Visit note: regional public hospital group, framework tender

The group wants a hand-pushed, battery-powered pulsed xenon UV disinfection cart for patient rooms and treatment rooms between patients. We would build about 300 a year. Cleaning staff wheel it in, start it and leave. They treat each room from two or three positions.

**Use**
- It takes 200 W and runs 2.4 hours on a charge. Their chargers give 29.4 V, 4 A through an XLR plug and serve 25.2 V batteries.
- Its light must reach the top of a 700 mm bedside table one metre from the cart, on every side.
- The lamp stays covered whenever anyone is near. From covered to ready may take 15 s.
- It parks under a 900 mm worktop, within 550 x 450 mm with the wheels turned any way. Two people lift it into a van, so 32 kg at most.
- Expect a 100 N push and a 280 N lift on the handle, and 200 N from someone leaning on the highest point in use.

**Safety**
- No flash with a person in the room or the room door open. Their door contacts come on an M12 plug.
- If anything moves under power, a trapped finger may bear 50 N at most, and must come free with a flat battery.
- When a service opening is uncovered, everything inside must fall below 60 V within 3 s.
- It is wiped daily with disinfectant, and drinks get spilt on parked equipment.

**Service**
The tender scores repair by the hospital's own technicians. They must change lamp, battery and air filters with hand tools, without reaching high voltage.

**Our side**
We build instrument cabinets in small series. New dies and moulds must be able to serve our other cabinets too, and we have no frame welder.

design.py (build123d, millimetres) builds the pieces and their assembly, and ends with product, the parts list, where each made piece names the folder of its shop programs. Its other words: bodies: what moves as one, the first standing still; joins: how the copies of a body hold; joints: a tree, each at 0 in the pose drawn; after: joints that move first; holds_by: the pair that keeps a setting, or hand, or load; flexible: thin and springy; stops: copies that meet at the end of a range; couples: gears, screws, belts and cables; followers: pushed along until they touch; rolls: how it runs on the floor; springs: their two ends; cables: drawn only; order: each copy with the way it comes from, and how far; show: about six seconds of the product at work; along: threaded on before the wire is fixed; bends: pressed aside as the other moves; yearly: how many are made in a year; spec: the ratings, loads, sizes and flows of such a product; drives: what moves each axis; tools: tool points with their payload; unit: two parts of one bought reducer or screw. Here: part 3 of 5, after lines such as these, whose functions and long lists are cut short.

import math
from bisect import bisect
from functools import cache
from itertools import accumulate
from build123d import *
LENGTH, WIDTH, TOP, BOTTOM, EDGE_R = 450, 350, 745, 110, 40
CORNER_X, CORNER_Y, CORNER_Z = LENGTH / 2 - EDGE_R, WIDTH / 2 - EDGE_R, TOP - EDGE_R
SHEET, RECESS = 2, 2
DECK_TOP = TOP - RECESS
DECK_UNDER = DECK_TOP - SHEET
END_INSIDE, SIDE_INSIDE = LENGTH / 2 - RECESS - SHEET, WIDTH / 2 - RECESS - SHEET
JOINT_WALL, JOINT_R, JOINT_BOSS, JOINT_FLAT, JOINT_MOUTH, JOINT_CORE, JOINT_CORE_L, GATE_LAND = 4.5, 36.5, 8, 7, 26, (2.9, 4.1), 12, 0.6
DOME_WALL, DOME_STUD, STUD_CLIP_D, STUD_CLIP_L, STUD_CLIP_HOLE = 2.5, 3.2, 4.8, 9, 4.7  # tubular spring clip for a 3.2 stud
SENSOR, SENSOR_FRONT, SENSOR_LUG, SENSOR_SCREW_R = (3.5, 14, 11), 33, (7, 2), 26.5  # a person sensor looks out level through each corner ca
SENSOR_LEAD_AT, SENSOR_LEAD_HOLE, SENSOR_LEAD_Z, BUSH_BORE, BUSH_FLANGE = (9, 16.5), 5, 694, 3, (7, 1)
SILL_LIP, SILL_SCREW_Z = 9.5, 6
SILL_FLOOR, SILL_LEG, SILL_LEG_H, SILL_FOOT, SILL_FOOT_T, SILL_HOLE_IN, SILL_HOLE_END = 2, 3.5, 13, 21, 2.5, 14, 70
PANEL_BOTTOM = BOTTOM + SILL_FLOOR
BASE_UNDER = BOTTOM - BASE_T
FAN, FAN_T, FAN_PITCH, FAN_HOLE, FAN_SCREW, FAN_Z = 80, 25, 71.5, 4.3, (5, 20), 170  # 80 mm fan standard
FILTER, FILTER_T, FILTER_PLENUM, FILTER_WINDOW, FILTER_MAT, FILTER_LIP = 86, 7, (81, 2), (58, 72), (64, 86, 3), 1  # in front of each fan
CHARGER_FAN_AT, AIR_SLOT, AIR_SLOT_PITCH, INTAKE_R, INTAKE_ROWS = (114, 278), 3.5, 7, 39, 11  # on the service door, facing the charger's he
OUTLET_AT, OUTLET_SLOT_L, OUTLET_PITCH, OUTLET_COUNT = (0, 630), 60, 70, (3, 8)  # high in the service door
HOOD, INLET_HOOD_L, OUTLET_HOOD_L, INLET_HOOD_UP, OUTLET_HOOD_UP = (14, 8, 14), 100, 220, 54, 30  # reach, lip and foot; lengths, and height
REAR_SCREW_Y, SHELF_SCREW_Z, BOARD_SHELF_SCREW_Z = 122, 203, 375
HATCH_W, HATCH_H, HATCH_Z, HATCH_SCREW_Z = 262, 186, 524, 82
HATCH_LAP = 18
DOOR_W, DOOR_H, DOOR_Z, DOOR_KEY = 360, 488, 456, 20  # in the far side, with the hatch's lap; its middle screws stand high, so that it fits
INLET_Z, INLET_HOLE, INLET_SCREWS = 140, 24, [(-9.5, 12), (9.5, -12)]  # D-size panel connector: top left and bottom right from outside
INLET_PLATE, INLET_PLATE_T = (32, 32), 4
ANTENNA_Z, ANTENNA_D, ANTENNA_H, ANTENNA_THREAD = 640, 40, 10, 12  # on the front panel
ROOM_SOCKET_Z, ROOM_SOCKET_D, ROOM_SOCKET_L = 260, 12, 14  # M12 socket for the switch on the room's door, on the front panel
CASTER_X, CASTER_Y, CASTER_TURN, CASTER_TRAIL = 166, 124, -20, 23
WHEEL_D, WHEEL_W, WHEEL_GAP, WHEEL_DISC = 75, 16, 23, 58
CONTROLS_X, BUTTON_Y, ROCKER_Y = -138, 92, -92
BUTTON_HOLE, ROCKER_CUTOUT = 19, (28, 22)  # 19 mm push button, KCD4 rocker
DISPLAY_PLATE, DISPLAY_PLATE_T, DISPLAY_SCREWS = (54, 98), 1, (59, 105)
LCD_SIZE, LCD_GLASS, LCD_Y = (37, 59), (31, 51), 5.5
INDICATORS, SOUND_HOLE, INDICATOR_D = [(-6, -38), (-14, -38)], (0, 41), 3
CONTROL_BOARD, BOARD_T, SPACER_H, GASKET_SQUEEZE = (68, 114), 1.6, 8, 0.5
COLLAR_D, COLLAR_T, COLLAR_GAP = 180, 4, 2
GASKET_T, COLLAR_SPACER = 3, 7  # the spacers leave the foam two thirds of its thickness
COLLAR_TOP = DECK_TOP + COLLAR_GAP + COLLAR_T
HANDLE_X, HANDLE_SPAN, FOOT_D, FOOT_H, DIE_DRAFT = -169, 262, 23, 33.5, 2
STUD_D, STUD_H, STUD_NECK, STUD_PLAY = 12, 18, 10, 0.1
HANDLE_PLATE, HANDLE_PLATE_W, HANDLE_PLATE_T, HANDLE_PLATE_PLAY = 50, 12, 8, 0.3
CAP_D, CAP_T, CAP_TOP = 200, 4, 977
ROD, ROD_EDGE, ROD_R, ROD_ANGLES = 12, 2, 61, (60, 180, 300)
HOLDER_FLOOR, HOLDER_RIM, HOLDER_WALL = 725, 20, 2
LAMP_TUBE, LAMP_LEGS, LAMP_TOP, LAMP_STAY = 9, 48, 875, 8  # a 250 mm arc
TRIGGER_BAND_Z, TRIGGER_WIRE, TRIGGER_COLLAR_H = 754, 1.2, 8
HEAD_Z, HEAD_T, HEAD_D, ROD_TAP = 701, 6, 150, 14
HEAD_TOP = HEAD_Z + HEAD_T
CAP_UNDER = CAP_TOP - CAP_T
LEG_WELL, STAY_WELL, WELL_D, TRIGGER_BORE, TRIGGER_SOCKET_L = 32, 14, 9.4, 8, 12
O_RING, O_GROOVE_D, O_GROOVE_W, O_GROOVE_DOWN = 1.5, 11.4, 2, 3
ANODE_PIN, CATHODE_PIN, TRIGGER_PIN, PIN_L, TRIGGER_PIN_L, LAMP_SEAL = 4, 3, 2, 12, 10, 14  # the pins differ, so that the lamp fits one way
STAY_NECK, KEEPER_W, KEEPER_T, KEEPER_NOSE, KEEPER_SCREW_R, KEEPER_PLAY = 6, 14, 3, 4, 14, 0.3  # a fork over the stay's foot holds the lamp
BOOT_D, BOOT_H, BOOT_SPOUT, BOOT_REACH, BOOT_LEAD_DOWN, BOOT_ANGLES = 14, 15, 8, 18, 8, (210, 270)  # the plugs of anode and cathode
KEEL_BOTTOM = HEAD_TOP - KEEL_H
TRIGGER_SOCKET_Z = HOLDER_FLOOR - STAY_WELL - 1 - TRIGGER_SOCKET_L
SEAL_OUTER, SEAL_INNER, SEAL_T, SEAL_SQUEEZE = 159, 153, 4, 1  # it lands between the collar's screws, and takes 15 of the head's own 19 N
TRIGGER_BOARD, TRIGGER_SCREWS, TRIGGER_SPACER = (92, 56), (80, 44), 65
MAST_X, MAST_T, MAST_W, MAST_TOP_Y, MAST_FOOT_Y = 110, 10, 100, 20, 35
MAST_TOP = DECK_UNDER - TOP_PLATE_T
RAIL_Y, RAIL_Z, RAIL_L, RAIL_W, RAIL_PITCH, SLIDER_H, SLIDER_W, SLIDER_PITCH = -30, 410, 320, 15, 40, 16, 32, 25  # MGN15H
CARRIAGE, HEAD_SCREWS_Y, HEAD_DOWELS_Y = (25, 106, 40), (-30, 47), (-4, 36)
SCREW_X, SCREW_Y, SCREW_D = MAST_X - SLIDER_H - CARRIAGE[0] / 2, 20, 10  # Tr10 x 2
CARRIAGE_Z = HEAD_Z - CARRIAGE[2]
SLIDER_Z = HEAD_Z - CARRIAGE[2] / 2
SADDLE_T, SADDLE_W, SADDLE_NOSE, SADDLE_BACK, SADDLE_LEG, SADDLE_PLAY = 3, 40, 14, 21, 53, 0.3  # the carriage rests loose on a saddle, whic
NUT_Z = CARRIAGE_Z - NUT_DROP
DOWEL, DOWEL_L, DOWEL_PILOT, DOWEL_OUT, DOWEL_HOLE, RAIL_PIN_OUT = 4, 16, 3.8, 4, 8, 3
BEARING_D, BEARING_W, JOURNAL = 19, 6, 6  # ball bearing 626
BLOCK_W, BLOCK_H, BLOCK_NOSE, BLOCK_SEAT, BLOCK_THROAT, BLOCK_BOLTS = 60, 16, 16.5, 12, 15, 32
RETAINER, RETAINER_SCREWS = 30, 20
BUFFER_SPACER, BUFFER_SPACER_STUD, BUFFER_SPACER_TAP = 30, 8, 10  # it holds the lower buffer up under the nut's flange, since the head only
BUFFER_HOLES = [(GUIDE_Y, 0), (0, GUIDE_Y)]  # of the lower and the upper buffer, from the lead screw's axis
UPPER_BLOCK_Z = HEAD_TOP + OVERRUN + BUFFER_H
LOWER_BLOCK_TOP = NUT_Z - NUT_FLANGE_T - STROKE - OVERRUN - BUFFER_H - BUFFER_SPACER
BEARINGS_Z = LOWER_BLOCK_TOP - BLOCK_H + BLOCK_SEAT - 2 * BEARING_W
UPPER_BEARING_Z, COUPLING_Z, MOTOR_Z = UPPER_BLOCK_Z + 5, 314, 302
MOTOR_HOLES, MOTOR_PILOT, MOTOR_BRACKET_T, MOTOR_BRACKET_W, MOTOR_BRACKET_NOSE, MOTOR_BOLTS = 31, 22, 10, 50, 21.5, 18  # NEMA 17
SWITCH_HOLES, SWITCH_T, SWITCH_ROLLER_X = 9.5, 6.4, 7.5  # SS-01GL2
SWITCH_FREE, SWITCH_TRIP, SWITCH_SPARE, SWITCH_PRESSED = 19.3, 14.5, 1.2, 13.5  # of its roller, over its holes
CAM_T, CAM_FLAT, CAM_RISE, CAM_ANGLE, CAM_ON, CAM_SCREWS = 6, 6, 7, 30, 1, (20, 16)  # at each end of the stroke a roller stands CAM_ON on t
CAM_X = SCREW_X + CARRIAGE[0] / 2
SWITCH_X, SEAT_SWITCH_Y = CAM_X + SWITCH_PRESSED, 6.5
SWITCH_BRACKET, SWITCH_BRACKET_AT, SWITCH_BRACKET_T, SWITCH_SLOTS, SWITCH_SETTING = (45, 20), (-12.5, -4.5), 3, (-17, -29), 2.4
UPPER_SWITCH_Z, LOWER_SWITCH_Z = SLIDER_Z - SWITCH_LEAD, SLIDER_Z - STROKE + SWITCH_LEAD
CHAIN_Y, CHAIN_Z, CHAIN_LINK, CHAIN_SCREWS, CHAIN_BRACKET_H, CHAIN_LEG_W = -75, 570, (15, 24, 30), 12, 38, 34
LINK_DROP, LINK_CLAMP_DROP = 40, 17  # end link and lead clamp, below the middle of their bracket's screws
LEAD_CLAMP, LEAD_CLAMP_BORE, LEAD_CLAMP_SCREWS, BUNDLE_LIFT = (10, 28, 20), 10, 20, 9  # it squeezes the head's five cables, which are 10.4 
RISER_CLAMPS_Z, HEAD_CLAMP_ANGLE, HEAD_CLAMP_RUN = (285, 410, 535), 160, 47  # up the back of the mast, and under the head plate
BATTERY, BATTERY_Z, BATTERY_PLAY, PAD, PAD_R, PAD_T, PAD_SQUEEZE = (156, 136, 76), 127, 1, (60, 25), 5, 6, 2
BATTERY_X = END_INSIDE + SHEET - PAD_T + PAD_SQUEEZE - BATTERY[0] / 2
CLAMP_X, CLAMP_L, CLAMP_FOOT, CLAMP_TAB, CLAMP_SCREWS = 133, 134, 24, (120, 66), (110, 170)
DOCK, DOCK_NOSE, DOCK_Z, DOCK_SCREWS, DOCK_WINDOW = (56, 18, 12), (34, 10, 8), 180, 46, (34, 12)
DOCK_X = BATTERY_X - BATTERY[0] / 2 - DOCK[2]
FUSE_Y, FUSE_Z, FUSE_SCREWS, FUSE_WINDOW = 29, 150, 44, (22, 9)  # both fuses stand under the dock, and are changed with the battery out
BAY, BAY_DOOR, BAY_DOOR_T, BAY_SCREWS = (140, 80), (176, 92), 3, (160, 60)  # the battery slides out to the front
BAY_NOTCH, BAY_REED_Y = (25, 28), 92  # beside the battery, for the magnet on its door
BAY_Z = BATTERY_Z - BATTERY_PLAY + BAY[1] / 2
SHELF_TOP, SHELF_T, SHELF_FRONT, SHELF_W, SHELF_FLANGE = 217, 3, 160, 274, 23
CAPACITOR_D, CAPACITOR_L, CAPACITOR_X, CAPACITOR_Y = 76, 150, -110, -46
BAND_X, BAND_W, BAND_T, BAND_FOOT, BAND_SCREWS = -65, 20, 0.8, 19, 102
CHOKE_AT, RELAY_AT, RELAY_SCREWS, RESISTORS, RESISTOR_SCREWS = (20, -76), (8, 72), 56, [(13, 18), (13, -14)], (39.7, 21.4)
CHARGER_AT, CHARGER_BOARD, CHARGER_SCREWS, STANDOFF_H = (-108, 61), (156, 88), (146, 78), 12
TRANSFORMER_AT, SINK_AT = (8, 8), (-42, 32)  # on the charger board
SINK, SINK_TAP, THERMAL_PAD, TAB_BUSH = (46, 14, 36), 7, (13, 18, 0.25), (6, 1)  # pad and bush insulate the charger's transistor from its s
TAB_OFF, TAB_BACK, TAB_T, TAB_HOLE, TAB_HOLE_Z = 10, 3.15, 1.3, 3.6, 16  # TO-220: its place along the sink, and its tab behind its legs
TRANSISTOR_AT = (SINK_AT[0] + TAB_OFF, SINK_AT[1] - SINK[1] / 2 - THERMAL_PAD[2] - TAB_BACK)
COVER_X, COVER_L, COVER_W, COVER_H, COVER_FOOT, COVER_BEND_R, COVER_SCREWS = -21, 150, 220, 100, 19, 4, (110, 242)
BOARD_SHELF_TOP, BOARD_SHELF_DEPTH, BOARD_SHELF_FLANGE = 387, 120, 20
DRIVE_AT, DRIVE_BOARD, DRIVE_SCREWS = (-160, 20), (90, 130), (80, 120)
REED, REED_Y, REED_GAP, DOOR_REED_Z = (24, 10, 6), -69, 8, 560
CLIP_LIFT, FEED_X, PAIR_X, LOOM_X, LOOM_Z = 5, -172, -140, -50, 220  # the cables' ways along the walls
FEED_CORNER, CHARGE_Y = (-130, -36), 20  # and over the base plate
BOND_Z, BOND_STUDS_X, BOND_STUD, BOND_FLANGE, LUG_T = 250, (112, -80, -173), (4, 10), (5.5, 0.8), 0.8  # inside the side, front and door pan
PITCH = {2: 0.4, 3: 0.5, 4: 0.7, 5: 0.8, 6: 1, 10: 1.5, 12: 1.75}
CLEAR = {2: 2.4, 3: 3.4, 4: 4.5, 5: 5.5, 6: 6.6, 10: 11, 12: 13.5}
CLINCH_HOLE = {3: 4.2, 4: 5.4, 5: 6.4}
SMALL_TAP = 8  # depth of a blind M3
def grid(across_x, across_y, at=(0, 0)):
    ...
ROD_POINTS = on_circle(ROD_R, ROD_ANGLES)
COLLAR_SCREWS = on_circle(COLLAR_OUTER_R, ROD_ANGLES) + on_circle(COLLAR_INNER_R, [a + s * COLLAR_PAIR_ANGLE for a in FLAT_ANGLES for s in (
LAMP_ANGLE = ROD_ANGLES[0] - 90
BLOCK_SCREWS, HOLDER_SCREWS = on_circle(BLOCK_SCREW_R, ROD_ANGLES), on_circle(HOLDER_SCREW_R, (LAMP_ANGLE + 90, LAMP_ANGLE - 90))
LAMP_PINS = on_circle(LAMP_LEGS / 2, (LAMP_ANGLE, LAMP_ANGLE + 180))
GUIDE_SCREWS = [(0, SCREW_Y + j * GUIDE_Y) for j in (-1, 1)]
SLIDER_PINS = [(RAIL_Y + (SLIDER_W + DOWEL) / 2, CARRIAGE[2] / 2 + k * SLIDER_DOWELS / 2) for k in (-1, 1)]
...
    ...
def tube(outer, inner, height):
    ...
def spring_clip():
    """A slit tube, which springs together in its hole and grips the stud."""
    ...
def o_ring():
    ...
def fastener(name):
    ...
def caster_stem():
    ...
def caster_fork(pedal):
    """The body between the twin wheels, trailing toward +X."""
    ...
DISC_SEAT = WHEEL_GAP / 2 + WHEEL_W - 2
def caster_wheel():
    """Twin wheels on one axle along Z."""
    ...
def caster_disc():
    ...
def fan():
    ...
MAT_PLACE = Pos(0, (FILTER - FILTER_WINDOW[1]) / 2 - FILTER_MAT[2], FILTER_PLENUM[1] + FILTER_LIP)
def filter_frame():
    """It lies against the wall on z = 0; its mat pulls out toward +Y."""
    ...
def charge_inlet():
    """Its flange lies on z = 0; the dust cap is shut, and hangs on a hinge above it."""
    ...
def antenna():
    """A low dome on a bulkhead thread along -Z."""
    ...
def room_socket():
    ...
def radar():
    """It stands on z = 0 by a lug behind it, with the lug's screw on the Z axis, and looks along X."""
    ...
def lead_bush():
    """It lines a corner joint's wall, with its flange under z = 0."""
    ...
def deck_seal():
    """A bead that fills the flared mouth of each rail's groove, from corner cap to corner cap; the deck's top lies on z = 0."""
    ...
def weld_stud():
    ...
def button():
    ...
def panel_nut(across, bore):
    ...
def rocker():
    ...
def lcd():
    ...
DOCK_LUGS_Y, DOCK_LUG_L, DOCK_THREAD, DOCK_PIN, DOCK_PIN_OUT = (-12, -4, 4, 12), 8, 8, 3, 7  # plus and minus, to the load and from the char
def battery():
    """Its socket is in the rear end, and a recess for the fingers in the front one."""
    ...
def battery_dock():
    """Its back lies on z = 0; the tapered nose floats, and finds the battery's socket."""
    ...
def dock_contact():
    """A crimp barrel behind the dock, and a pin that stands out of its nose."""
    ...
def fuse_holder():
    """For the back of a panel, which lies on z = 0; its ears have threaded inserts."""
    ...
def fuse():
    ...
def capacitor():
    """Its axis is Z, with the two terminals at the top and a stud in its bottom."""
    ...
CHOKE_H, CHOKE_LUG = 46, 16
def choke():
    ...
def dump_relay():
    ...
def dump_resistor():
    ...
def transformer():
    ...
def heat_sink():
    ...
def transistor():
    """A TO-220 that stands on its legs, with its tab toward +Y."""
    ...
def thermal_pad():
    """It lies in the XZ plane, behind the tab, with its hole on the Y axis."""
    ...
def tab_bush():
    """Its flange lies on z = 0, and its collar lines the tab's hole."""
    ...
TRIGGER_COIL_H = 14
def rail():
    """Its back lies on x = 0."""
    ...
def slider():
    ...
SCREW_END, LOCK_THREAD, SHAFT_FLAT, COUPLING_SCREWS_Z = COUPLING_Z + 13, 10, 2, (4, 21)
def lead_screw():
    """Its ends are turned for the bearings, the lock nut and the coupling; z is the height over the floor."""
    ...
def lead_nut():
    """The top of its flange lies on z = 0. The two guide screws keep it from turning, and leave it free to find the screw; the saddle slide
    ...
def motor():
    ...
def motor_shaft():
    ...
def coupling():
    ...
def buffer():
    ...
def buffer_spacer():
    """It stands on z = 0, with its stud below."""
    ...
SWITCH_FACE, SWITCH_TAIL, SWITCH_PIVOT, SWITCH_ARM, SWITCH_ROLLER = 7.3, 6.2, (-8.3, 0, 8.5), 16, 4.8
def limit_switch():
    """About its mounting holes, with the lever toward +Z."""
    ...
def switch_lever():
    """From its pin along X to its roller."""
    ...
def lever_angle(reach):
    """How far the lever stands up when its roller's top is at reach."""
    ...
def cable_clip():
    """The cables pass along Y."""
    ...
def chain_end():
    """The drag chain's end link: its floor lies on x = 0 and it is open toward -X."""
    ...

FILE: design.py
def lead_clamp():
    """Its two halves as screwed shut, on z = 0; the cables pass along X."""
    with BuildPart() as part:
        Box(*LEAD_CLAMP, align=UP)
        with Locations(facing((0, 0, BUNDLE_LIFT), (1, 0, 0))):
            Hole(LEAD_CLAMP_BORE / 2)
        with GridLocations(1, LEAD_CLAMP_SCREWS, 1, 2):
            Hole(CLEAR[3] / 2)
    return part.part


def lamp():
    """The quartz U, in the XZ plane, with the cup's floor on z = 0. It stands on two long seals, and on a stay that carries the trigger pin and has a neck for the keeper."""
    r, tube_r, straight = LAMP_LEGS / 2, LAMP_TUBE / 2, LAMP_TOP - HOLDER_FLOOR - LAMP_LEGS / 2 - LAMP_TUBE / 2
    crown = straight + r - tube_r + 0.7
    with BuildPart() as part:
        with BuildSketch(Plane.XY.offset(straight)):
            with Locations((r, 0)):
                Circle(tube_r)
                Circle(tube_r - 1, mode=Mode.SUBTRACT)
        revolve(axis=Axis((0, 0, straight), (0, -1, 0)), revolution_arc=180)
        for x, pin in ((r, ANODE_PIN), (-r, CATHODE_PIN)):
            with Locations((x, 0, 0)):
                add(lathe_shape([(pin / 2, -LEG_WELL), (tube_r - 1, -LEG_WELL), (tube_r, 2 - LEG_WELL), (tube_r, straight), (tube_r - 1, straight), (tube_r - 1, LAMP_SEAL), (pin / 2, LAMP_SEAL)]))
        add(lathe_shape([(0, 0.5 - STAY_WELL), (tube_r - 1, 0.5 - STAY_WELL), (tube_r, 2.5 - STAY_WELL), (tube_r, -KEEPER_PLAY), (STAY_NECK / 2, -KEEPER_PLAY),
                         (STAY_NECK / 2, KEEPER_T + 1), (LAMP_STAY / 2, KEEPER_T + 3), (LAMP_STAY / 2, crown), (0, crown)]))
        add(trigger_lead(), mode=Mode.SUBTRACT)
    return part.part


def electrode(pin):
    tip = -LEG_WELL - PIN_L
    return lathe_shape([(0, tip), (pin / 2 - 0.5, tip), (pin / 2, tip + 1), (pin / 2, LAMP_SEAL), (1.2, LAMP_SEAL), (1.2, 24), (2.5, 24), (2.5, 30), (0, 33)])


def trigger_lead():
    """The wire across the legs, and its pin down the stay."""
    z, r, tip = TRIGGER_BAND_Z - HOLDER_FLOOR + TRIGGER_COLLAR_H / 2, TRIGGER_PIN / 2, -STAY_WELL - TRIGGER_PIN_L
    with BuildPart() as part:
        revolve(turned([(0, tip), (r - 0.4, tip), (r, tip + 0.8), (r, z + TRIGGER_WIRE), (0, z + TRIGGER_WIRE)]))
        with Locations((0, 0, z)):
            Box(LAMP_LEGS - LAMP_TUBE - 0.4, TRIGGER_WIRE, TRIGGER_WIRE)
    return part.part


def trigger_band():
    """A collar round each leg, joined by the trigger lead and by a wire bow behind the stay."""
    r, z = LAMP_LEGS / 2, TRIGGER_BAND_Z - HOLDER_FLOOR
    with BuildPart() as part:
        with BuildSketch(Plane.XY.offset(z + 1)):
            with Locations((r, (LAMP_TUBE + TRIGGER_WIRE) / 2 + 0.2)):
                Circle(TRIGGER_WIRE / 2)
        revolve(axis=Axis((0, 0, z + 1), (0, -1, 0)), revolution_arc=180)
        with Locations((-r, 0, z), (r, 0, z)):
            add(tube(LAMP_TUBE + 1.2, LAMP_TUBE, TRIGGER_COLLAR_H))
        add(trigger_lead())
    return part.part


SOCKET_L, SOCKET_TAIL, TRIGGER_TAIL, SPACER_THREAD = HOLDER_FLOOR - LEG_WELL - 1 - KEEL_BOTTOM, 12, 8, 5


def spring_socket(pin, thread_d, length, across, tail):
    """It screws in from below, up to its hexagon."""
    depth = min(PIN_L + 1, length - 1)
    with BuildPart() as part:
        revolve(turned([(0, -tail), (pin / 2, -tail), (pin / 2, 0), (thread_d / 2, 0), (thread_d / 2, length), (pin / 2 + 0.4, length), (pin / 2, length - 0.4), (pin / 2, length - depth), (0, length - depth)]))
        hexagon(across, -3, 3)
    return part.part


LAMP_LEAD = 4.5  # silicone wire for 10 kV


def lamp_plug(pin):
    """It goes over a socket's tail and hexagon, up to the keel on z = 0; its lead leaves along X."""
    with BuildPart() as part:
        revolve(turned([(0, -BOOT_H), (BOOT_D / 2, -BOOT_H, 2), (BOOT_D / 2, 0), (0, 0)]))
        with Locations(facing((0, 0, -BOOT_LEAD_DOWN), (1, 0, 0))):
            Cylinder(BOOT_SPOUT / 2, BOOT_REACH, align=UP)
            Cylinder(LAMP_LEAD / 2, BOOT_REACH, align=UP, mode=Mode.SUBTRACT)
        Cylinder(pin / 2, SOCKET_TAIL, align=DOWN, mode=Mode.SUBTRACT)
        Cylinder(WELL_D / 2, 3, align=DOWN, mode=Mode.SUBTRACT)
    return part.part


def trigger_spacer():
    """It hangs from z = 0 by its stud."""
    with BuildPart() as part:
        hexagon(5.5, -TRIGGER_SPACER, TRIGGER_SPACER)
        Cylinder(3 / 2, SPACER_THREAD, align=UP)
        with Locations((0, 0, -TRIGGER_SPACER)):
            Cylinder(3 / 2, SMALL_TAP, align=UP, mode=Mode.SUBTRACT)
    return part.part


# ---- Where the copies stand ----
X, Y, Z = (1, 0, 0), (0, 1, 0), (0, 0, 1)
NX, NY, NZ = (-1, 0, 0), (0, -1, 0), (0, 0, -1)


def level(points, z, way=Z):
    return [facing((x, y, z), way) for x, y in points]


def on_mast(points, x, way):
    return [facing((x, y, z), way) for y, z in points]


CORNERS = [Location((i * CORNER_X, j * CORNER_Y, CORNER_Z), (0, 0, 90 * k)) for k, (i, j) in enumerate([(1, 1), (-1, 1), (-1, -1), (1, -1)])]
SIDES, FRONT, REAR = [Rot(0, 0, 0), Rot(0, 0, 180)], Rot(0, 0, 90), Rot(0, 0, 270)
SIDE_WALL, END_WALL = (Plane((0, -inside, 0), x_dir=X, z_dir=NY).location for inside in (SIDE_INSIDE, END_INSIDE))
SIDE_WALLS, FRONT_WALL, REAR_WALL = [turn * SIDE_WALL for turn in SIDES], FRONT * END_WALL, REAR * END_WALL
SILLS = [turn * Pos(0, -WIDTH / 2, BOTTOM) for turn in SIDES] + [turn * Pos(0, -LENGTH / 2, BOTTOM) for turn in (FRONT, REAR)]
SWIVELS = [Location((x, y, 0), (0, 0, CASTER_TURN)) for x, y in CASTERS]
AXLES = [swivel * Location((CASTER_TRAIL, 0, WHEEL_D / 2), (90, 0, 0)) for swivel in SWIVELS]
HANDLE_PLACE = Location((HANDLE_X, 0, TOP), (0, 0, 90))
FOOT_PLACES = [Location((x, y, 0), (0, 0, 180 * (y < 0))) for x, y in HANDLE_FEET]
CONTROL_PLACE = Location((CONTROLS_X, 0, DECK_UNDER - SPACER_H), (0, 180, 0))
DRIVE_PLACE = Pos(*DRIVE_AT, BOARD_SHELF_TOP - SHEET + STANDOFF_H)
CHARGER_PLACE = Pos(*CHARGER_AT, SHELF_TOP - SHELF_T + STANDOFF_H)
TRANSISTOR_PLACE = CHARGER_PLACE * Pos(*TRANSISTOR_AT, BOARD_T)
TAB_PLACE = TRANSISTOR_PLACE * facing((0, TAB_BACK - TAB_T, TAB_HOLE_Z), NY)
TRIGGER_PLACE = Pos(0, 0, HEAD_Z - TRIGGER_SPACER - BOARD_T)
DOCK_PLACE = Plane((DOCK_X, 0, DOCK_Z), x_dir=Y, z_dir=X).location
STUD_PLACES = [HANDLE_PLACE * Plane((x, y, 0), x_dir=way, z_dir=Z).location for (x, y, _), way in GRUB_WAYS[::2]]
CAPACITOR_PLACE = Location((CAPACITOR_X, CAPACITOR_Y, SHELF_TOP + CAPACITOR_D / 2), (0, 90, 0))
LAMP_PLACE = Location((0, 0, HOLDER_FLOOR), (0, 0, LAMP_ANGLE))
SCREW_AXIS = Pos(SCREW_X, SCREW_Y, 0)
LOWER_BLOCK_Z = LOWER_BLOCK_TOP - BLOCK_H
BEARINGS = [SCREW_AXIS * Pos(0, 0, z) for z in (BEARINGS_Z + BEARING_W, BEARINGS_Z, UPPER_BEARING_Z)]
SWITCH_Y, CAM_Y = MAST_W / 2 + SWITCH_BRACKET_T + SWITCH_T / 2, CARRIAGE[1] / 2 + CAM_T
# lower and upper limit switch, the lift-off switch that feels the saddle, and the jam switch that feels the nut's flange; with the side that their screws go in from
SWITCHES = [Plane(at, x_dir=lever, z_dir=face).location for at, lever, face in (((SWITCH_X, SWITCH_Y, LOWER_SWITCH_Z), NZ, NX), ((SWITCH_X, SWITCH_Y, UPPER_SWITCH_Z), Z, NX),
                                                                                ((CARRIAGE_BACK - SWITCH_T / 2, SEAT_SWITCH_Y, CARRIAGE_Z + SWITCH_PRESSED), Y, NZ),
                                                                                ((SCREW_X - SADDLE_BACK + SWITCH_T / 2, SCREW_Y + JAM_SWITCH_AT[0], CARRIAGE_Z + JAM_SWITCH_AT[1]), Y, Z))]
SWITCH_SIDES = (-1, 1, -1, -1)
SWITCH_BRACKETS = [place * Plane((0, -side * (SWITCH_T + SWITCH_BRACKET_T) / 2 + SWITCH_BRACKET_T / 2, 0), x_dir=X, z_dir=NY).location for place, side in zip(SWITCHES[:2], SWITCH_SIDES)]
CAM_PLACE = Plane((CAM_X, CAM_Y, SLIDER_Z), x_dir=X, z_dir=NY).location
LEVERS = [SWITCH_FREE, SWITCH_PRESSED, SWITCH_PRESSED, SWITCH_PRESSED]
CHAIN_ENDS = [(CARRIAGE_BACK - SHEET, SLIDER_Z, -1), (MAST_BACK + SHEET, CHAIN_Z, 1)]  # the moving and the fixed bracket: outer face, height, and the way that the face looks
LEAD_CLAMPS = [Plane((x, CHAIN_Y, z - LINK_CLAMP_DROP), x_dir=Z, z_dir=(way, 0, 0)).location for x, z, way in CHAIN_ENDS]
LEAD_CLAMPS += [Plane((MAST_BACK, RAIL_Y, z), x_dir=Z, z_dir=X).location for z in RISER_CLAMPS_Z] + [Location((*HEAD_CLAMP_AT, HEAD_Z), (0, 0, HEAD_CLAMP_ANGLE)) * Rot(180, 0, 0)]
LAMP_PLUGS = [Location((x, y, KEEL_BOTTOM), (0, 0, angle)) for (x, y), angle in zip(LAMP_PINS, BOOT_ANGLES)]
FUSE_PLACES = [Plane((DOCK_X - SHEET, y, FUSE_Z), x_dir=Y, z_dir=X).location for y in FUSES_Y]
SENSORS = [corner * Location((*SENSOR_SCREW_AT, JOINT_WALL), (0, 0, 45)) for corner in CORNERS]
INTAKES = [wall * Plane(at, x_dir=NX, z_dir=NZ).location for wall, at in zip(SIDE_WALLS, ((0, FAN_Z, FILTER_T), (*CHARGER_FAN_AT, SHEET)))]
FILTERS = [SIDE_WALLS[0] * Location((0, FAN_Z, SHEET), (0, 0, 90)), INTAKES[1]]  # the first lies outside its wall, and its mat pulls out sideways
SHORT_HOODS = [SIDE_WALLS[0] * Pos(0, FAN_Z + INLET_HOOD_UP, SHEET), SIDE_WALLS[1] * Pos(CHARGER_FAN_AT[0], CHARGER_FAN_AT[1] + INLET_HOOD_UP, 2 * SHEET)]
BOND_STUDS = [wall * Plane((x, BOND_Z, 0), x_dir=NX, z_dir=NZ).location for wall, x in zip((SIDE_WALLS[0], FRONT_WALL, SIDE_WALLS[1]), BOND_STUDS_X)]
DISPLAY_HOLES = grid(*DISPLAY_SCREWS, (CONTROLS_X, 0))
REED_Z, DOOR_REED_X = HATCH_Z - HATCH_H / 2 + HATCH_LAP - REED_GAP, DOOR_W / 2 - HATCH_LAP + REED_GAP
REEDS = [REAR_WALL * Pos(REED_Y, REED_Z), SIDE_WALLS[1] * Location((DOOR_REED_X, DOOR_REED_Z, 0), (0, 0, 90)), FRONT_WALL * Location((BAY_REED_Y, BAY_Z, 0), (0, 0, 90))]
MAGNETS = [place * Pos(0, 2 * REED_GAP, SHEET) for place in REEDS]
MAGNETS += [REAR_WALL * Pos(-REED_Y, 2 * (HATCH_Z - REED_GAP) - REED_Z, SHEET)]  # the hatch works either way up
# Cable clips on side panel, door panel and base plate: two coordinates, and 90 where the cables run along the first
SENSOR_CLIPS = [(x, SENSOR_LEAD_Z, 90) for x in (-135, 0, 130)]
SIDE_CLIPS = [(FEED_X, z, 0) for z in (205, 290, 380, 500)] + [(PAIR_X, 420, 0), (PAIR_X, 520, 0), (45, ANTENNA_Z, 90)] + SENSOR_CLIPS
DOOR_CLIPS = [(20, LOOM_Z, 90), (-45, LOOM_Z, 90)] + [(-x, z, turn) for x, z, turn in SENSOR_CLIPS]
BASE_CLIPS = [(-75, FEED_CORNER[1], 90), (FEED_CORNER[0], -90, 0), (-140, CHARGE_Y, 90), (-60, CHARGE_Y, 90)]
CLIPS = [wall * facing((x, z, 0), NZ) * Rot(0, 0, turn) for wall, clips in zip(SIDE_WALLS, (SIDE_CLIPS, DOOR_CLIPS)) for x, z, turn in clips]
CLIPS += [Location((x, y, BOTTOM), (0, 0, turn)) for x, y, turn in BASE_CLIPS]

# Fasteners: what is bought, and where each copy stands. Set screws and the screws of lift, head and handle go in with thread locker.
FASTENERS = {
    "Post screw": ("ISO10642 M5x20", level(POST_SCREWS, BASE_UNDER, NZ)),
    "Pillar screw": ("ISO7380 M5x20", level(PILLARS, BASE_UNDER, NZ)),
    "Sill screw": ("ISO7380 M4x10", level(SILL_SCREWS, BOTTOM + SILL_FOOT_T)),
    "Clamp screw": ("ISO7380 M4x10", level(CLAMP_HOLES, BOTTOM + 2 * SHEET)),
    "Dock screw": ("ISO7380 M3x8", on_mast(DOCK_HOLES, DOCK_X - SHEET, NX)),
    "Battery door screw": ("ISO7380 M3x8", [FRONT_WALL * Pos(x, z, SHEET + BAY_DOOR_T) for x, z in BAY_HOLES]),
    "Shelf screw": ("ISO7380 M5x12", level(PILLARS, SHELF_TOP)),
    "Band screw": ("ISO7380 M4x8", level(BAND_HOLES, SHELF_TOP + BAND_T)),
    "Can bracket screw": ("ISO7380 M4x8", level(CAN_HOLES, SHELF_TOP + SHEET)),
    "Choke screw": ("ISO4762 M5x55", level([CHOKE_AT], SHELF_TOP + CHOKE_H)),
    "Relay screw": ("ISO7380 M4x10", level(RELAY_HOLES, SHELF_TOP + 3)),
    "Resistor screw": ("ISO7380 M3x8", level(RESISTOR_HOLES, SHELF_TOP + 2.5)),
    "Earth screw": ("ISO7380 M4x8", level([EARTH_AT], SHELF_TOP + LUG_T)),
    "Bonding screw": ("ISO7380 M4x8", level(BONDS_AT, SHELF_TOP + LUG_T)),
    "Head earth screw": ("ISO7380 M4x6", level([HEAD_EARTH_AT], HEAD_Z - LUG_T, NZ)),
    "Cover screw": ("ISO7380 M4x8", level(COVER_HOLES, SHELF_TOP + SHEET)),
    "Charger screw": ("ISO7380 M3x6", [CHARGER_PLACE * p for p in level(grid(*CHARGER_SCREWS), BOARD_T)]),
    "Transistor screw": ("ISO7380 M3x8", [TAB_PLACE * Pos(0, 0, TAB_BUSH[1])]),
    "Drive board screw": ("ISO7380 M3x6", [DRIVE_PLACE * p for p in level(grid(*DRIVE_SCREWS), BOARD_T)]),
    "Fuse holder screw": ("ISO7380 M3x8", on_mast(FUSE_HOLES, DOCK_X, X)),
    "Mast foot screw": ("ISO4762 M5x16", level(MAST_FEET, SHELF_TOP - SHELF_T, NZ)),
    "Mast head screw": ("ISO10642 M5x20", level(MAST_HEAD, DECK_UNDER)),
    "Mast screw": ("ISO4762 M5x20", on_mast(MAST_BOLTS, MAST_BACK, X)),
    "Rail screw": ("ISO4762 M3x14", on_mast([(RAIL_Y, z) for z in RAIL_HOLES_Z], MAST_X - 5.5, NX)),
    "Motor screw": ("ISO4762 M3x14", level(grid(MOTOR_HOLES, MOTOR_HOLES, (SCREW_X, SCREW_Y)), MOTOR_Z + MOTOR_BRACKET_T)),
    "Retainer screw": ("ISO7380 M3x8", level(grid(RETAINER_SCREWS, RETAINER_SCREWS, (SCREW_X, SCREW_Y)), LOWER_BLOCK_Z - SHEET, NZ)),
    "Guide screw": (GUIDE_SCREW, level([(SCREW_X + x, y) for x, y in GUIDE_SCREWS], CARRIAGE_Z, NZ)),
    "Mast dowel": (DOWEL_PIN, on_mast(MAST_DOWELS, MAST_BACK - DOWEL_L, X)),
    "Rail dowel": (DOWEL_PIN, on_mast(RAIL_PINS, MAST_X - RAIL_PIN_OUT, X)),
    "Carriage dowel": (DOWEL_PIN, level([(SCREW_X, y) for y in HEAD_DOWELS_Y], HEAD_Z + DOWEL_OUT - DOWEL_L) + on_mast([(y, CARRIAGE_Z + z) for y, z in SLIDER_PINS], CAM_X + DOWEL_OUT - DOWEL_L, X)),
    "Cam screw": ("ISO7380 M3x12", [CAM_PLACE * p for p in level(CAM_HOLES, 0, NZ)]),
    "Slider screw": ("ISO4762 M3x30", on_mast(grid(SLIDER_PITCH, SLIDER_PITCH, (RAIL_Y, SLIDER_Z)), CARRIAGE_BACK - SHEET, NX)),
    "Chain bracket screw": ("ISO7380 M3x8", on_mast(grid(SLIDER_PITCH, SLIDER_PITCH, (RAIL_Y, CHAIN_Z)), MAST_BACK + SHEET, X)),
    "Chain screw": ("ISO7380 M3x6", [facing((x + 2 * way, CHAIN_Y, z - LINK_DROP + k * CHAIN_SCREWS / 2), (way, 0, 0)) for x, z, way in CHAIN_ENDS for k in (-1, 1)]),
    "Lead clamp screw": ("ISO4762 M3x25", [place * Pos(0, j * LEAD_CLAMP_SCREWS / 2, LEAD_CLAMP[2]) for place in LEAD_CLAMPS for j in (-1, 1)]),
    "Switch screw": ("ISO4762 M2x10", [place * facing((x, side * SWITCH_T / 2, 0), (0, side, 0)) for place, side in zip(SWITCHES, SWITCH_SIDES) for x, _ in SWITCH_PLATE_HOLES]),
    "Switch bracket screw": ("ISO7380 M3x8", [facing((MAST_MIDDLE, MAST_W / 2 + SWITCH_BRACKET_T, z), Y) for z in SWITCH_BOLTS_Z]),
    "Head screw": ("ISO4762 M5x16", level([(SCREW_X, y) for y in HEAD_SCREWS_Y], HEAD_TOP)),
    "Rod screw": ("ISO4762 M5x16", level(ROD_POINTS, HEAD_Z, NZ)),
    "Insulator screw": ("ISO7380 M4x16", level(BLOCK_SCREWS + HOLDER_SCREWS, HEAD_Z, NZ)),
    "Keeper screw": ("ISO7380 M4x12", level([KEEPER_SCREW_AT], HOLDER_FLOOR + KEEPER_T)),
    "Trigger board screw": ("ISO7380 M3x6", [TRIGGER_PLACE * p for p in level(grid(*TRIGGER_SCREWS), 0, NZ)]),
    "Cap screw": ("ISO10642 M5x16", level(ROD_POINTS, CAP_TOP)),
    "Collar screw": ("ISO10642 M4x14", level(COLLAR_SCREWS, COLLAR_TOP)),
    "Fan screw": (FAN_FIXING, [place * p for place in INTAKES for p in level(grid(FAN_PITCH, FAN_PITCH), -SHEET, NZ)]),
    "Panel screw": ("ISO7380 M3x8", [s * facing((0, 0, SILL_SCREW_Z), NY) for s in SILLS]),
    "Rear screw": ("ISO7380 M3x8", [REAR_WALL * Pos(j * REAR_SCREW_Y, z, SHEET) for z in (BOARD_SHELF_SCREW_Z, SHELF_SCREW_Z) for j in (-1, 1)]),
    "Hatch screw": ("ISO7380 M3x6", [REAR_WALL * Pos(x, z, 2 * SHEET) for x, z in HATCH_SCREWS]),
    "Door screw": ("ISO7380 M3x6", [SIDE_WALLS[1] * Pos(x, z, 2 * SHEET) for x, z in DOOR_SCREWS]),
    "Inlet screw": ("ISO7380 M3x8", [REAR_WALL * Pos(x, z, SHEET + 2) for x, z in INLET_HOLES]),
    "Display screw": ("ISO7380 M3x16", level(DISPLAY_HOLES, DECK_TOP)),
    "Joint screw": ("ISO10642 M5x16", [corner * facing(p, way) for corner in CORNERS for p, way in JOINT_HOLES if way != Z]),
    "Frame screw": ("ISO10642 M5x16", level(POST_SCREWS, CORNER_Z + JOINT_WALL)),
    "Sensor screw": ("ISO7380 M3x6", [place * Pos(0, 0, SENSOR_LUG[1]) for place in SENSORS]),
    "Handle screw": ("ISO4762 M6x25", level(HANDLE_FEET, DECK_UNDER - HANDLE_PLATE_T, NZ)),
    "Handle set screw": ("ISO4026 M5x6", [HANDLE_PLACE * facing(p, way) * Pos(0, 0, STUD_NECK / 2 + 6) for p, way in GRUB_WAYS]),

    "Coupling screw": ("ISO4026 M4x6", [facing((SCREW_X - SHAFT_FLAT - 6, SCREW_Y, COUPLING_Z + z), NX) for z in COUPLING_SCREWS_Z]),
    "Caster nut": ("ISO7040 M10", level(CASTERS, BOTTOM + 2)),
    "Can nut": ("ISO4032 M12", on_mast([(CAPACITOR_Y, SHELF_TOP + CAPACITOR_D / 2)], CAN_END - SHEET, NX)),
    "Lock nut": ("ISO7040 M6", level([(SCREW_X, SCREW_Y)], BEARINGS_Z, NZ)),
    "Antenna nut": ("ISO4032 M6", on_mast([(0, ANTENNA_Z)], END_INSIDE, NX)),
    "Display nut": ("ISO4032 M3", level(DISPLAY_HOLES, DECK_UNDER - SPACER_H - BOARD_T, NZ)),
    "Bonding nut": ("ISO4032 M4", [place * Pos(0, 0, BOND_FLANGE[1] + LUG_T) for place in BOND_STUDS]),
    "Shelf clinch nut": ("CLINCH M3", on_mast([(j * REAR_SCREW_Y, SHELF_SCREW_Z) for j in (-1, 1)], SHELF_T - END_INSIDE, X) + level(SHELF_NUTS[3], SHELF_TOP - SHELF_T, NZ)),
    "Shelf clinch nut M4": ("CLINCH M4", level(SHELF_NUTS[4], SHELF_TOP - SHELF_T, NZ)),
    "Shelf clinch nut M5": ("CLINCH M5", level(SHELF_NUTS[5], SHELF_TOP - SHELF_T, NZ)),
    "Board shelf clinch nut": ("CLINCH M3", on_mast([(j * REAR_SCREW_Y, BOARD_SHELF_SCREW_Z) for j in (-1, 1)], SHEET - END_INSIDE, X)),
    "Hatch clinch nut": ("CLINCH M3", on_mast(HATCH_SCREWS, -END_INSIDE, X)),
    "Door clinch nut": ("CLINCH M3", [SIDE_WALLS[1] * facing((x, z, 0), NZ) for x, z in DOOR_SCREWS]),
    "Bay clinch nut": ("CLINCH M3", on_mast(BAY_HOLES, END_INSIDE, NX)),
    "Chain clinch nut": ("CLINCH M3", [facing((x - way * SHEET, RAIL_Y + u, z + v), (-way, 0, 0)) for x, z, way in CHAIN_ENDS for u, v in CHAIN_PLATE_HOLES]),
}


def fasteners(name):
    bought, places = FASTENERS[name]
    shape = fastener(bought)
    return [place * shape for place in places]


if __name__ == "__main__":
    post, long_rail, short_rail, corner_joint, corner_cap = make_post(), make_long_rail(), make_short_rail(), make_corner_joint(), make_corner_cap()
    long_sill, short_sill, pillar, short_hood = make_long_sill(), make_short_sill(), make_pillar(), make_short_hood()
    stud, shim, handle_plate, rod = make_handle_stud(), make_handle_shim(), make_handle_plate(), make_rod()
    bearing_block, switch_bracket, chain_bracket = make_bearing_block(), make_switch_bracket(), make_chain_bracket()
    stem, braked_fork, fork, wheel, disc, caster_washer = caster_stem(), caster_fork(True), caster_fork(False), caster_wheel(), caster_disc(), tube(20, 10.5, 2)
    inner_ring, outer_ring = tube(10.2, JOURNAL, BEARING_W), tube(BEARING_D, 10.8, BEARING_W)
    standoff, short_spacer, long_spacer = tube(CLINCH_HOLE[3], 3, STANDOFF_H), tube(6, 3.2, SPACER_H), trigger_spacer()
    cooling_fan, stop_buffer, switch, lever, end_link, well_seal, stud_clip = fan(), buffer(), limit_switch(), switch_lever(), chain_end(), o_ring(), spring_clip()
    clip, resistor, holder, blade, contact, lug, collar_spacer = cable_clip(), dump_resistor(), fuse_holder(), fuse(), dock_contact(), tube(9, 4.3, LUG_T), tube(COLLAR_SPACER, 4.3, COLLAR_GAP)
    sensor, bush, cassette, mat, bond_stud, cable_clamp = radar(), lead_bush(), filter_frame(), Box(*FILTER_MAT, align=UP), weld_stud(), lead_clamp()
    light_pipe = lathe_shape([(0, -6), (INDICATOR_D / 2 - 0.03, -6), (INDICATOR_D / 2 - 0.03, DISPLAY_PLATE_T), (0, DISPLAY_PLATE_T)])
    assembly = Compound(children=[
        Location((0, 0, BASE_UNDER)) * make_base_plate(),  # Base plate-1
        *[Pos(0, 0, BOTTOM - CORNER_Z) * corner * post for corner in CORNERS],  # Post
        *[turn * Plane((-CORNER_X, CORNER_Y, CORNER_Z), x_dir=Y, z_dir=X).location * long_rail for turn in SIDES],  # Long rail
        *[turn * Plane((-CORNER_Y, CORNER_X, CORNER_Z), x_dir=Y, z_dir=X).location * short_rail for turn in (FRONT, REAR)],  # Short rail
        *[corner * corner_joint for corner in CORNERS],  # Corner joint
        *[corner * corner_cap for corner in CORNERS],  # Corner cap
        *[corner * DIAGONAL.offset(JOINT_MOUTH - STUD_CLIP_L).location * stud_clip for corner in CORNERS],  # Corner clip
        *[place * long_sill for place in SILLS[:2]],  # Long sill
        *[place * short_sill for place in SILLS[2:]],  # Short sill
        SIDE_WALLS[0] * Pos(0, PANEL_BOTTOM, 0) * make_side_panel(),  # Side panel-1
        SIDE_WALLS[1] * Pos(0, PANEL_BOTTOM, 0) * make_door_panel(),  # Door panel-1
        SIDE_WALLS[1] * Pos(0, DOOR_Z, SHEET) * make_service_door(),  # Service door-1
        *[place * short_hood for place in SHORT_HOODS],  # Short hood
        SIDE_WALLS[1] * Pos(OUTLET_AT[0], OUTLET_AT[1] + OUTLET_HOOD_UP, 2 * SHEET) * make_long_hood(),  # Long hood-1
        FRONT_WALL * Pos(0, PANEL_BOTTOM, 0) * make_front_panel(),  # Front panel-1
        REAR_WALL * Pos(0, PANEL_BOTTOM, 0) * make_rear_panel(),  # Rear panel-1
        REAR_WALL * Pos(0, HATCH_Z, SHEET) * make_hatch(),  # Hatch-1
        REAR_WALL * Pos(0, INLET_Z, SHEET) * charge_inlet(),  # Charge socket-1
        REAR_WALL * Pos(0, INLET_Z, -INLET_PLATE_T) * make_socket_plate(),  # Socket plate-1
        *[place * Box(*REED, align=DOWN) for place in REEDS],  # Reed switch
        *[place * Box(*REED, align=DOWN) for place in MAGNETS],  # Reed magnet
        *[place * clip for place in CLIPS],  # Cable clip
        FRONT_WALL * Pos(0, ANTENNA_Z, SHEET) * antenna(),  # Antenna-1
        FRONT_WALL * Pos(0, ROOM_SOCKET_Z, SHEET) * room_socket(),  # Room door socket-1
        FRONT_WALL * Pos(0, ROOM_SOCKET_Z, -3) * panel_nut(15, ROOM_SOCKET_D),  # Room socket nut-1
        *[place * cassette for place in FILTERS],  # Filter frame
        *[place * MAT_PLACE * mat for place in FILTERS],  # Filter mat
        *[place * Pos(0, 0, FILTER_T) * cooling_fan for place in INTAKES],  # Fan
        *[place * bond_stud for place in BOND_STUDS],  # Bonding stud
        *[place * stem for place in SWIVELS],  # Caster stem
        *[place * braked_fork for place in SWIVELS[:2]],  # Braked caster fork
        *[place * fork for place in SWIVELS[2:]],  # Caster fork
        *[place * wheel for place in AXLES],  # Caster wheel
        *[place * facing((0, 0, k * DISC_SEAT), (0, 0, k)) * disc for place in AXLES for k in (-1, 1)],  # Caster disc
        *[place * caster_washer for place in level(CASTERS, BOTTOM)],  # Caster washer
        Location((0, 0, DECK_UNDER)) * make_deck(),  # Deck-1
        Location((0, 0, DECK_TOP)) * deck_seal(),  # Deck seal-1
        Location((0, 0, DECK_TOP)) * make_collar_gasket(),  # Collar gasket-1
        *[place * collar_spacer for place in level(COLLAR_SCREWS, DECK_TOP)],  # Collar spacer
        Location((0, 0, DECK_TOP + COLLAR_GAP)) * make_collar(),  # Collar-1
        Location((CONTROLS_X, 0, DECK_TOP)) * make_display_plate(),  # Display plate-1
        Location((CONTROLS_X, LCD_Y, DECK_TOP)) * make_display_gasket(),  # Display gasket-1
        Location((CONTROLS_X, LCD_Y, DECK_UNDER - SPACER_H)) * lcd(),  # LCD-1
        *[Pos(CONTROLS_X + x, y, DECK_TOP) * light_pipe for x, y in INDICATORS],  # Light pipe
        *[place * sensor for place in SENSORS],  # Person sensor
        *[corner * Pos(*SENSOR_LEAD_AT) * bush for corner in CORNERS],  # Lead bush
        facing((CONTROLS_X + SOUND_HOLE[0], SOUND_HOLE[1], DECK_UNDER), NZ) * Cylinder(4, 0.3, align=UP),  # Sounder membrane-1
        CONTROL_PLACE * make_control_board(),  # Control board-1
        *[place * short_spacer for place in level(DISPLAY_HOLES, DECK_UNDER - SPACER_H)],  # Display spacer
        Location((CONTROLS_X, BUTTON_Y, DECK_TOP)) * button(),  # Start button-1
        Location((CONTROLS_X, BUTTON_Y, DECK_UNDER - 3)) * panel_nut(22, BUTTON_HOLE),  # Button nut-1
        Location((CONTROLS_X, ROCKER_Y, DECK_TOP)) * rocker(),  # Main switch-1
        HANDLE_PLACE * make_handle(),  # Handle-1
        *[place * stud for place in STUD_PLACES],  # Handle stud
        *[foot * Pos(0, 0, DECK_TOP) * shim for foot in FOOT_PLACES],  # Handle shim
        *[Pos(0, 0, DECK_UNDER - HANDLE_PLATE_T - CORNER_Z) * corner * handle_plate for corner in CORNERS[1:3]],  # Handle plate
        FRONT_WALL * Pos(0, BAY_Z, SHEET - PAD_T) * make_battery_pad(),  # Battery pad-1
        FRONT_WALL * Pos(0, BAY_Z, SHEET) * make_battery_door(),  # Battery door-1
        Location((BATTERY_X, 0, BATTERY_Z)) * battery(),  # Battery-1
        DOCK_PLACE * battery_dock(),  # Battery dock-1
        *[DOCK_PLACE * Pos(y, 0) * contact for y in DOCK_LUGS_Y],  # Dock contact
        Location((CLAMP_X, 0, BOTTOM)) * make_battery_tray(),  # Battery tray-1
        Location((CLAMP_X, 0, BOTTOM + SHEET)) * make_battery_clamp(),  # Battery clamp-1
        *[place * pillar for place in level(PILLARS, BOTTOM)],  # Pillar
        Location((0, 0, SHELF_TOP)) * make_shelf(),  # Shelf-1
        CAPACITOR_PLACE * capacitor(),  # Pulse capacitor-1
        Location((BAND_X, CAPACITOR_Y, SHELF_TOP)) * make_capacitor_band(),  # Capacitor band-1
        Location((CAN_END, CAPACITOR_Y, SHELF_TOP)) * make_capacitor_bracket(),  # Capacitor bracket-1
        Location((*CHOKE_AT, SHELF_TOP)) * choke(),  # Choke-1
        Location((*RELAY_AT, SHELF_TOP)) * dump_relay(),  # Dump relay-1
        *[place * resistor for place in level(RESISTORS, SHELF_TOP)],  # Dump resistor
        *[place * lug for place in level([EARTH_AT], SHELF_TOP) + level([HEAD_EARTH_AT], HEAD_Z, NZ)],  # Earth lug
        *[place * lug for place in [stud_place * Pos(0, 0, BOND_FLANGE[1]) for stud_place in BOND_STUDS] + level(BONDS_AT, SHELF_TOP)],  # Bonding lug
        *[place * standoff for place in level(grid(*CHARGER_SCREWS, CHARGER_AT), SHELF_TOP - SHELF_T) + level(grid(*DRIVE_SCREWS, DRIVE_AT), BOARD_SHELF_TOP - SHEET)],  # Standoff
        CHARGER_PLACE * make_charger_board(),  # Charger board-1
        CHARGER_PLACE * Pos(*TRANSFORMER_AT, BOARD_T) * transformer(),  # Charger transformer-1
        CHARGER_PLACE * Pos(*SINK_AT, BOARD_T) * heat_sink(),  # Heat sink-1
        TRANSISTOR_PLACE * transistor(),  # Charger transistor-1
        TRANSISTOR_PLACE * Pos(0, TAB_BACK, TAB_HOLE_Z) * thermal_pad(),  # Thermal pad-1
        TAB_PLACE * tab_bush(),  # Insulating bush-1
        Location((COVER_X, 0, SHELF_TOP)) * make_high_voltage_cover(),  # High-voltage cover-1
        Location((0, 0, BOARD_SHELF_TOP)) * make_board_shelf(),  # Board shelf-1
        DRIVE_PLACE * make_drive_board(),  # Drive board-1
        *[place * holder for place in FUSE_PLACES],  # Fuse holder
        FUSE_PLACES[0] * blade,  # Main fuse-1
        FUSE_PLACES[1] * blade,  # Charge fuse-1
        Location((MAST_X, 0, SHELF_TOP)) * make_mast(),  # Mast-1
        Location((0, 0, MAST_TOP)) * make_top_plate(),  # Top plate-1
        Location((MAST_X, RAIL_Y, RAIL_Z)) * rail(),  # Guide rail-1
        Location((MAST_X, RAIL_Y, SLIDER_Z)) * slider(),  # Slider-1
        SCREW_AXIS * Location((0, 0, LOWER_BLOCK_TOP), (180, 0, 0)) * bearing_block,  # Bearing block-1
        SCREW_AXIS * Pos(0, 0, UPPER_BLOCK_Z) * bearing_block,  # Bearing block-2
        SCREW_AXIS * Pos(0, 0, LOWER_BLOCK_Z - SHEET) * make_retainer(),  # Retainer-1
        *[place * inner_ring for place in BEARINGS],  # Bearing inner ring
        *[place * outer_ring for place in BEARINGS],  # Bearing outer ring
        SCREW_AXIS * Pos(*BUFFER_HOLES[0], LOWER_BLOCK_TOP) * buffer_spacer(),  # Buffer spacer-1
        *[SCREW_AXIS * facing((*at, z), way) * stop_buffer for at, z, way in zip(BUFFER_HOLES, (LOWER_BLOCK_TOP + BUFFER_SPACER, UPPER_BLOCK_Z), (Z, NZ))],  # Buffer
        SCREW_AXIS * lead_screw(),  # Lead screw-1
        SCREW_AXIS * Pos(0, 0, NUT_Z) * lead_nut(),  # Lead nut-1
        SCREW_AXIS * Pos(0, 0, NUT_Z) * make_yield_spring(),  # Yield spring-1
        SCREW_AXIS * Pos(0, 0, CARRIAGE_Z) * make_nut_saddle(),  # Nut saddle-1
        SCREW_AXIS * Pos(0, 0, COUPLING_Z) * coupling(),  # Coupling-1
        SCREW_AXIS * Pos(0, 0, MOTOR_Z) * make_motor_bracket(),  # Motor bracket-1
        SCREW_AXIS * Pos(0, 0, MOTOR_Z) * motor(),  # Lift motor-1
        SCREW_AXIS * Pos(0, 0, MOTOR_Z) * motor_shaft(),  # Lift motor shaft-1
        *[place * switch_bracket for place in SWITCH_BRACKETS],  # Switch bracket
        *[place * switch for place in SWITCHES],  # Limit switch
        *[place * Pos(SWITCH_PIVOT) * Rot(0, -lever_angle(reach), 0) * lever for place, reach in zip(SWITCHES, LEVERS)],  # Switch lever
        *[Plane((x - SHEET * (way > 0), RAIL_Y, z), x_dir=Y, z_dir=X).location * chain_bracket for x, z, way in CHAIN_ENDS],  # Chain bracket
        *[Location((x, CHAIN_Y, z - LINK_DROP), (0, 0, 180 * (way > 0))) * end_link for x, z, way in CHAIN_ENDS],  # Drag chain end
        *[place * cable_clamp for place in LEAD_CLAMPS],  # Lead clamp
        Location((SCREW_X, 0, CARRIAGE_Z)) * make_carriage(),  # Carriage-1
        CAM_PLACE * make_switch_cam(),  # Switch cam-1
        Location((0, 0, HEAD_Z)) * make_head_plate(),  # Head plate-1
        *[Location((x, y, HEAD_TOP), (0, 0, angle)) * rod for (x, y), angle in zip(ROD_POINTS, ROD_ANGLES)],  # Rod
        Location((0, 0, HEAD_TOP)) * make_lamp_block(),  # Lamp block-1
        Location((0, 0, HEAD_TOP)) * make_lamp_holder(),  # Lamp holder-1
        *[place * well_seal for place in level([*LAMP_PINS, (0, 0)], HOLDER_FLOOR - O_GROOVE_DOWN - O_GROOVE_W / 2)],  # Well seal
        Location((*LAMP_PINS[0], KEEL_BOTTOM)) * spring_socket(ANODE_PIN, 6, SOCKET_L, 8, SOCKET_TAIL),  # Lamp socket-1
        Location((*LAMP_PINS[1], KEEL_BOTTOM)) * spring_socket(CATHODE_PIN, 6, SOCKET_L, 8, SOCKET_TAIL),  # Cathode socket-1
        Location((0, 0, TRIGGER_SOCKET_Z)) * spring_socket(TRIGGER_PIN, 4, TRIGGER_SOCKET_L, 5, TRIGGER_TAIL),  # Trigger socket-1
        LAMP_PLUGS[0] * lamp_plug(ANODE_PIN),  # Anode plug-1
        LAMP_PLUGS[1] * lamp_plug(CATHODE_PIN),  # Cathode plug-1
        LAMP_PLACE * make_lamp_keeper(),  # Lamp keeper-1
        LAMP_PLACE * lamp(),  # Flash lamp-1
        Location((*LAMP_PINS[0], HOLDER_FLOOR)) * electrode(ANODE_PIN),  # Lamp electrode-1
        Location((*LAMP_PINS[1], HOLDER_FLOOR)) * electrode(CATHODE_PIN),  # Lamp cathode-1

        LAMP_PLACE * trigger_band(),  # Trigger band-1
        TRIGGER_PLACE * make_trigger_board(),  # Trigger board-1
        TRIGGER_PLACE * Pos(0, 0, BOARD_T) * lathe_shape([(0, 0), (9, 0), (9, TRIGGER_COIL_H, 1), (0, TRIGGER_COIL_H)]),  # Trigger transformer-1
        *[place * long_spacer for place in level(grid(*TRIGGER_SCREWS), HEAD_Z)],  # Trigger spacer
        Location((0, 0, CAP_UNDER)) * make_cap(),  # Cap-1
        Location((0, 0, CAP_UNDER - SEAL_T)) * make_cap_seal(),  # Cap seal-1
        *fasteners("Post screw"),  # Post screw
        *fasteners("Pillar screw"),  # Pillar screw
        *fasteners("Sill screw"),  # Sill screw
        *fasteners("Clamp screw"),  # Clamp screw
        *fasteners("Dock screw"),  # Dock screw
        *fasteners("Battery door screw"),  # Battery door screw
        *fasteners("Shelf screw"),  # Shelf screw
        *fasteners("Band screw"),  # Band screw
        *fasteners("Can bracket screw"),  # Can bracket screw
        *fasteners("Choke screw"),  # Choke screw
        *fasteners("Relay screw"),  # Relay screw
        *fasteners("Resistor screw"),  # Resistor screw
        *fasteners("Earth screw"),  # Earth screw
        *fasteners("Bonding screw"),  # Bonding screw
        *fasteners("Head earth screw"),  # Head earth screw
        *fasteners("Cover screw"),  # Cover screw
        *fasteners("Charger screw"),  # Charger screw
        *fasteners("Transistor screw"),  # Transistor screw
        *fasteners("Drive board screw"),  # Drive board screw
        *fasteners("Fuse holder screw"),  # Fuse holder screw
        *fasteners("Mast foot screw"),  # Mast foot screw
        *fasteners("Mast head screw"),  # Mast head screw
        *fasteners("Mast screw"),  # Mast screw
        *fasteners("Rail screw"),  # Rail screw
        *fasteners("Motor screw"),  # Motor screw
        *fasteners("Retainer screw"),  # Retainer screw
        *fasteners("Guide screw"),  # Guide screw
        *fasteners("Mast dowel"),  # Mast dowel
        *fasteners("Rail dowel"),  # Rail dowel
        *fasteners("Carriage dowel"),  # Carriage dowel
        *fasteners("Cam screw"),  # Cam screw
        *fasteners("Slider screw"),  # Slider screw
        *fasteners("Chain bracket screw"),  # Chain bracket screw
        *fasteners("Chain screw"),  # Chain screw
        *fasteners("Lead clamp screw"),  # Lead clamp screw
        *fasteners("Switch screw"),  # Switch screw
        *fasteners("Switch bracket screw"),  # Switch bracket screw
        *fasteners("Head screw"),  # Head screw
        *fasteners("Rod screw"),  # Rod screw
        *fasteners("Insulator screw"),  # Insulator screw
        *fasteners("Keeper screw"),  # Keeper screw
        *fasteners("Trigger board screw"),  # Trigger board screw
        *fasteners("Cap screw"),  # Cap screw
        *fasteners("Collar screw"),  # Collar screw
        *fasteners("Fan screw"),  # Fan screw
        *fasteners("Panel screw"),  # Panel screw
        *fasteners("Rear screw"),  # Rear screw
        *fasteners("Hatch screw"),  # Hatch screw
        *fasteners("Door screw"),  # Door screw
        *fasteners("Inlet screw"),  # Inlet screw
        *fasteners("Display screw"),  # Display screw
        *fasteners("Joint screw"),  # Joint screw
        *fasteners("Frame screw"),  # Frame screw
        *fasteners("Sensor screw"),  # Sensor screw
        *fasteners("Handle screw"),  # Handle screw
        *fasteners("Handle set screw"),  # Handle set screw
        *fasteners("Coupling screw"),  # Coupling screw
        *fasteners("Caster nut"),  # Caster nut
        *fasteners("Can nut"),  # Can nut
        *fasteners("Lock nut"),  # Lock nut
        *fasteners("Antenna nut"),  # Antenna nut
        *fasteners("Display nut"),  # Display nut
        *fasteners("Bonding nut"),  # Bonding nut
        *fasteners("Shelf clinch nut"),  # Shelf clinch nut
        *fasteners("Shelf clinch nut M4"),  # Shelf clinch nut M4
        *fasteners("Shelf clinch nut M5"),  # Shelf clinch nut M5
        *fasteners("Board shelf clinch nut"),  # Board shelf clinch nut
        *fasteners("Hatch clinch nut"),  # Hatch clinch nut
        *fasteners("Door clinch nut"),  # Door clinch nut
        *fasteners("Bay clinch nut"),  # Bay clinch nut
        *fasteners("Chain clinch nut"),  # Chain clinch nut
    ])


# ---- The product ----
def copies(name, last=1, first=1):
    return [f"{name}-{k}" for k in range(first, last + 1)]


def every(*names):
    return [copy for name in names for copy in copies(name, len(FASTENERS[name][1]))]


def put(names, way=None, travel=30):
    return {"put": [names] if isinstance(names, str) else names} | ({"from": list(way), "travel": travel} if way else {})


def fit(name, first=1, last=None):
    """The steps that bring in these fasteners, each along its own axis."""
    bought, places = FASTENERS[name]
    ways = {}
    for k, place in list(enumerate(places, 1))[first - 1:last]:
        ways.setdefault(tuple(round(v, 4) + 0 for v in place.z_axis.direction), []).append(f"{name}-{k}")
    return [put(names, way, int(bought.split("x")[-1]) + 2 if "x" in bought else 18 if bought.endswith(("M10", "M12")) else 12) for way, names in ways.items()]


def from_side(names, *moves):
    """The step for what comes in from the service door's side."""
    return {"put": names, "path": [*moves, [0, WIDTH, 0]]}


def group(name, steps, way, travel):
    return [{"group": name, "steps": steps}, put("@" + name, way, travel)]


def made(folder, material, finish):
    return {"folder": folder, "material": material, "finish": finish}


def unit(bought, material, finish, grams, *threads):
    return {"bought": bought, "material": material, "finish": finish, "grams": grams} | ({"threads": list(threads)} if threads else {})


def thread(male, d, start, end, pitch=None):
    return {"male": male, "d": d, "pitch": pitch or PITCH[d], "from": list(start), "to": list(end)}


def spot(place, *point):
    return tuple((place * Pos(*point)).position)


def course(points, radii, bodies):
    """Straight runs with a bend at each corner: the body, place and direction wherever a run starts or ends."""
    points = [Vector(p) for p in points]
    ways = [(b - a).normalized() for a, b in zip(points, points[1:])]
    through = [(bodies[0], points[0], ways[0])]
    for k, radius in enumerate(radii, 1):
        back = radius * math.tan(math.radians(ways[k - 1].get_angle(ways[k]) / 2))
        for p, way in ((points[k] - ways[k - 1] * back, ways[k - 1]), (points[k] + ways[k] * back, ways[k])):
            if (p - through[-1][1]).dot(way) > 0.5:
                through.append((bodies[k], p, way))
    if (points[-1] - through[-1][1]).dot(ways[-1]) < 0.5:
        through.pop()
    return through + [(bodies[-1], points[-1], ways[-1])]


def listed(through):
    return [[body, [round(v, 2) for v in p], [round(v, 3) for v in way]] for body, p, way in through]


def beside(through, offset):
    """The course of one cable of a bundle, which keeps its place in it through every bend."""
    shifted, offset, before = [], Vector(offset), through[0][2]
    for body, p, way in through:
        if before.cross(way).length > 1e-6:
            offset = offset.rotate(Axis((0, 0, 0), before.cross(way)), before.get_angle(way))
        shifted.append((body, p + offset, way))
        before = way
    return shifted


def lay(points, d, bodies="frame"):
    """The way of a cable, with a bend of four diameters at each corner."""
    return listed(course(points, [4 * d] * (len(points) - 2), [bodies] * len(points) if isinstance(bodies, str) else bodies))


def cable(d, colour, *points, body="frame"):
    return {"d": d, "finish": f"{colour} rubber", "through": lay(points, d, body)}


# Plugs on the boards, in each board's own x and y
CONTROL_PLUGS = {"link": (25, 0), "button": (0, 49), "antenna": (-3, -46), "sensor 1": (-28, 14), "sensor 2": (-28, 27), "sensor 3": (-28, -12), "sensor 4": (-28, 1)}
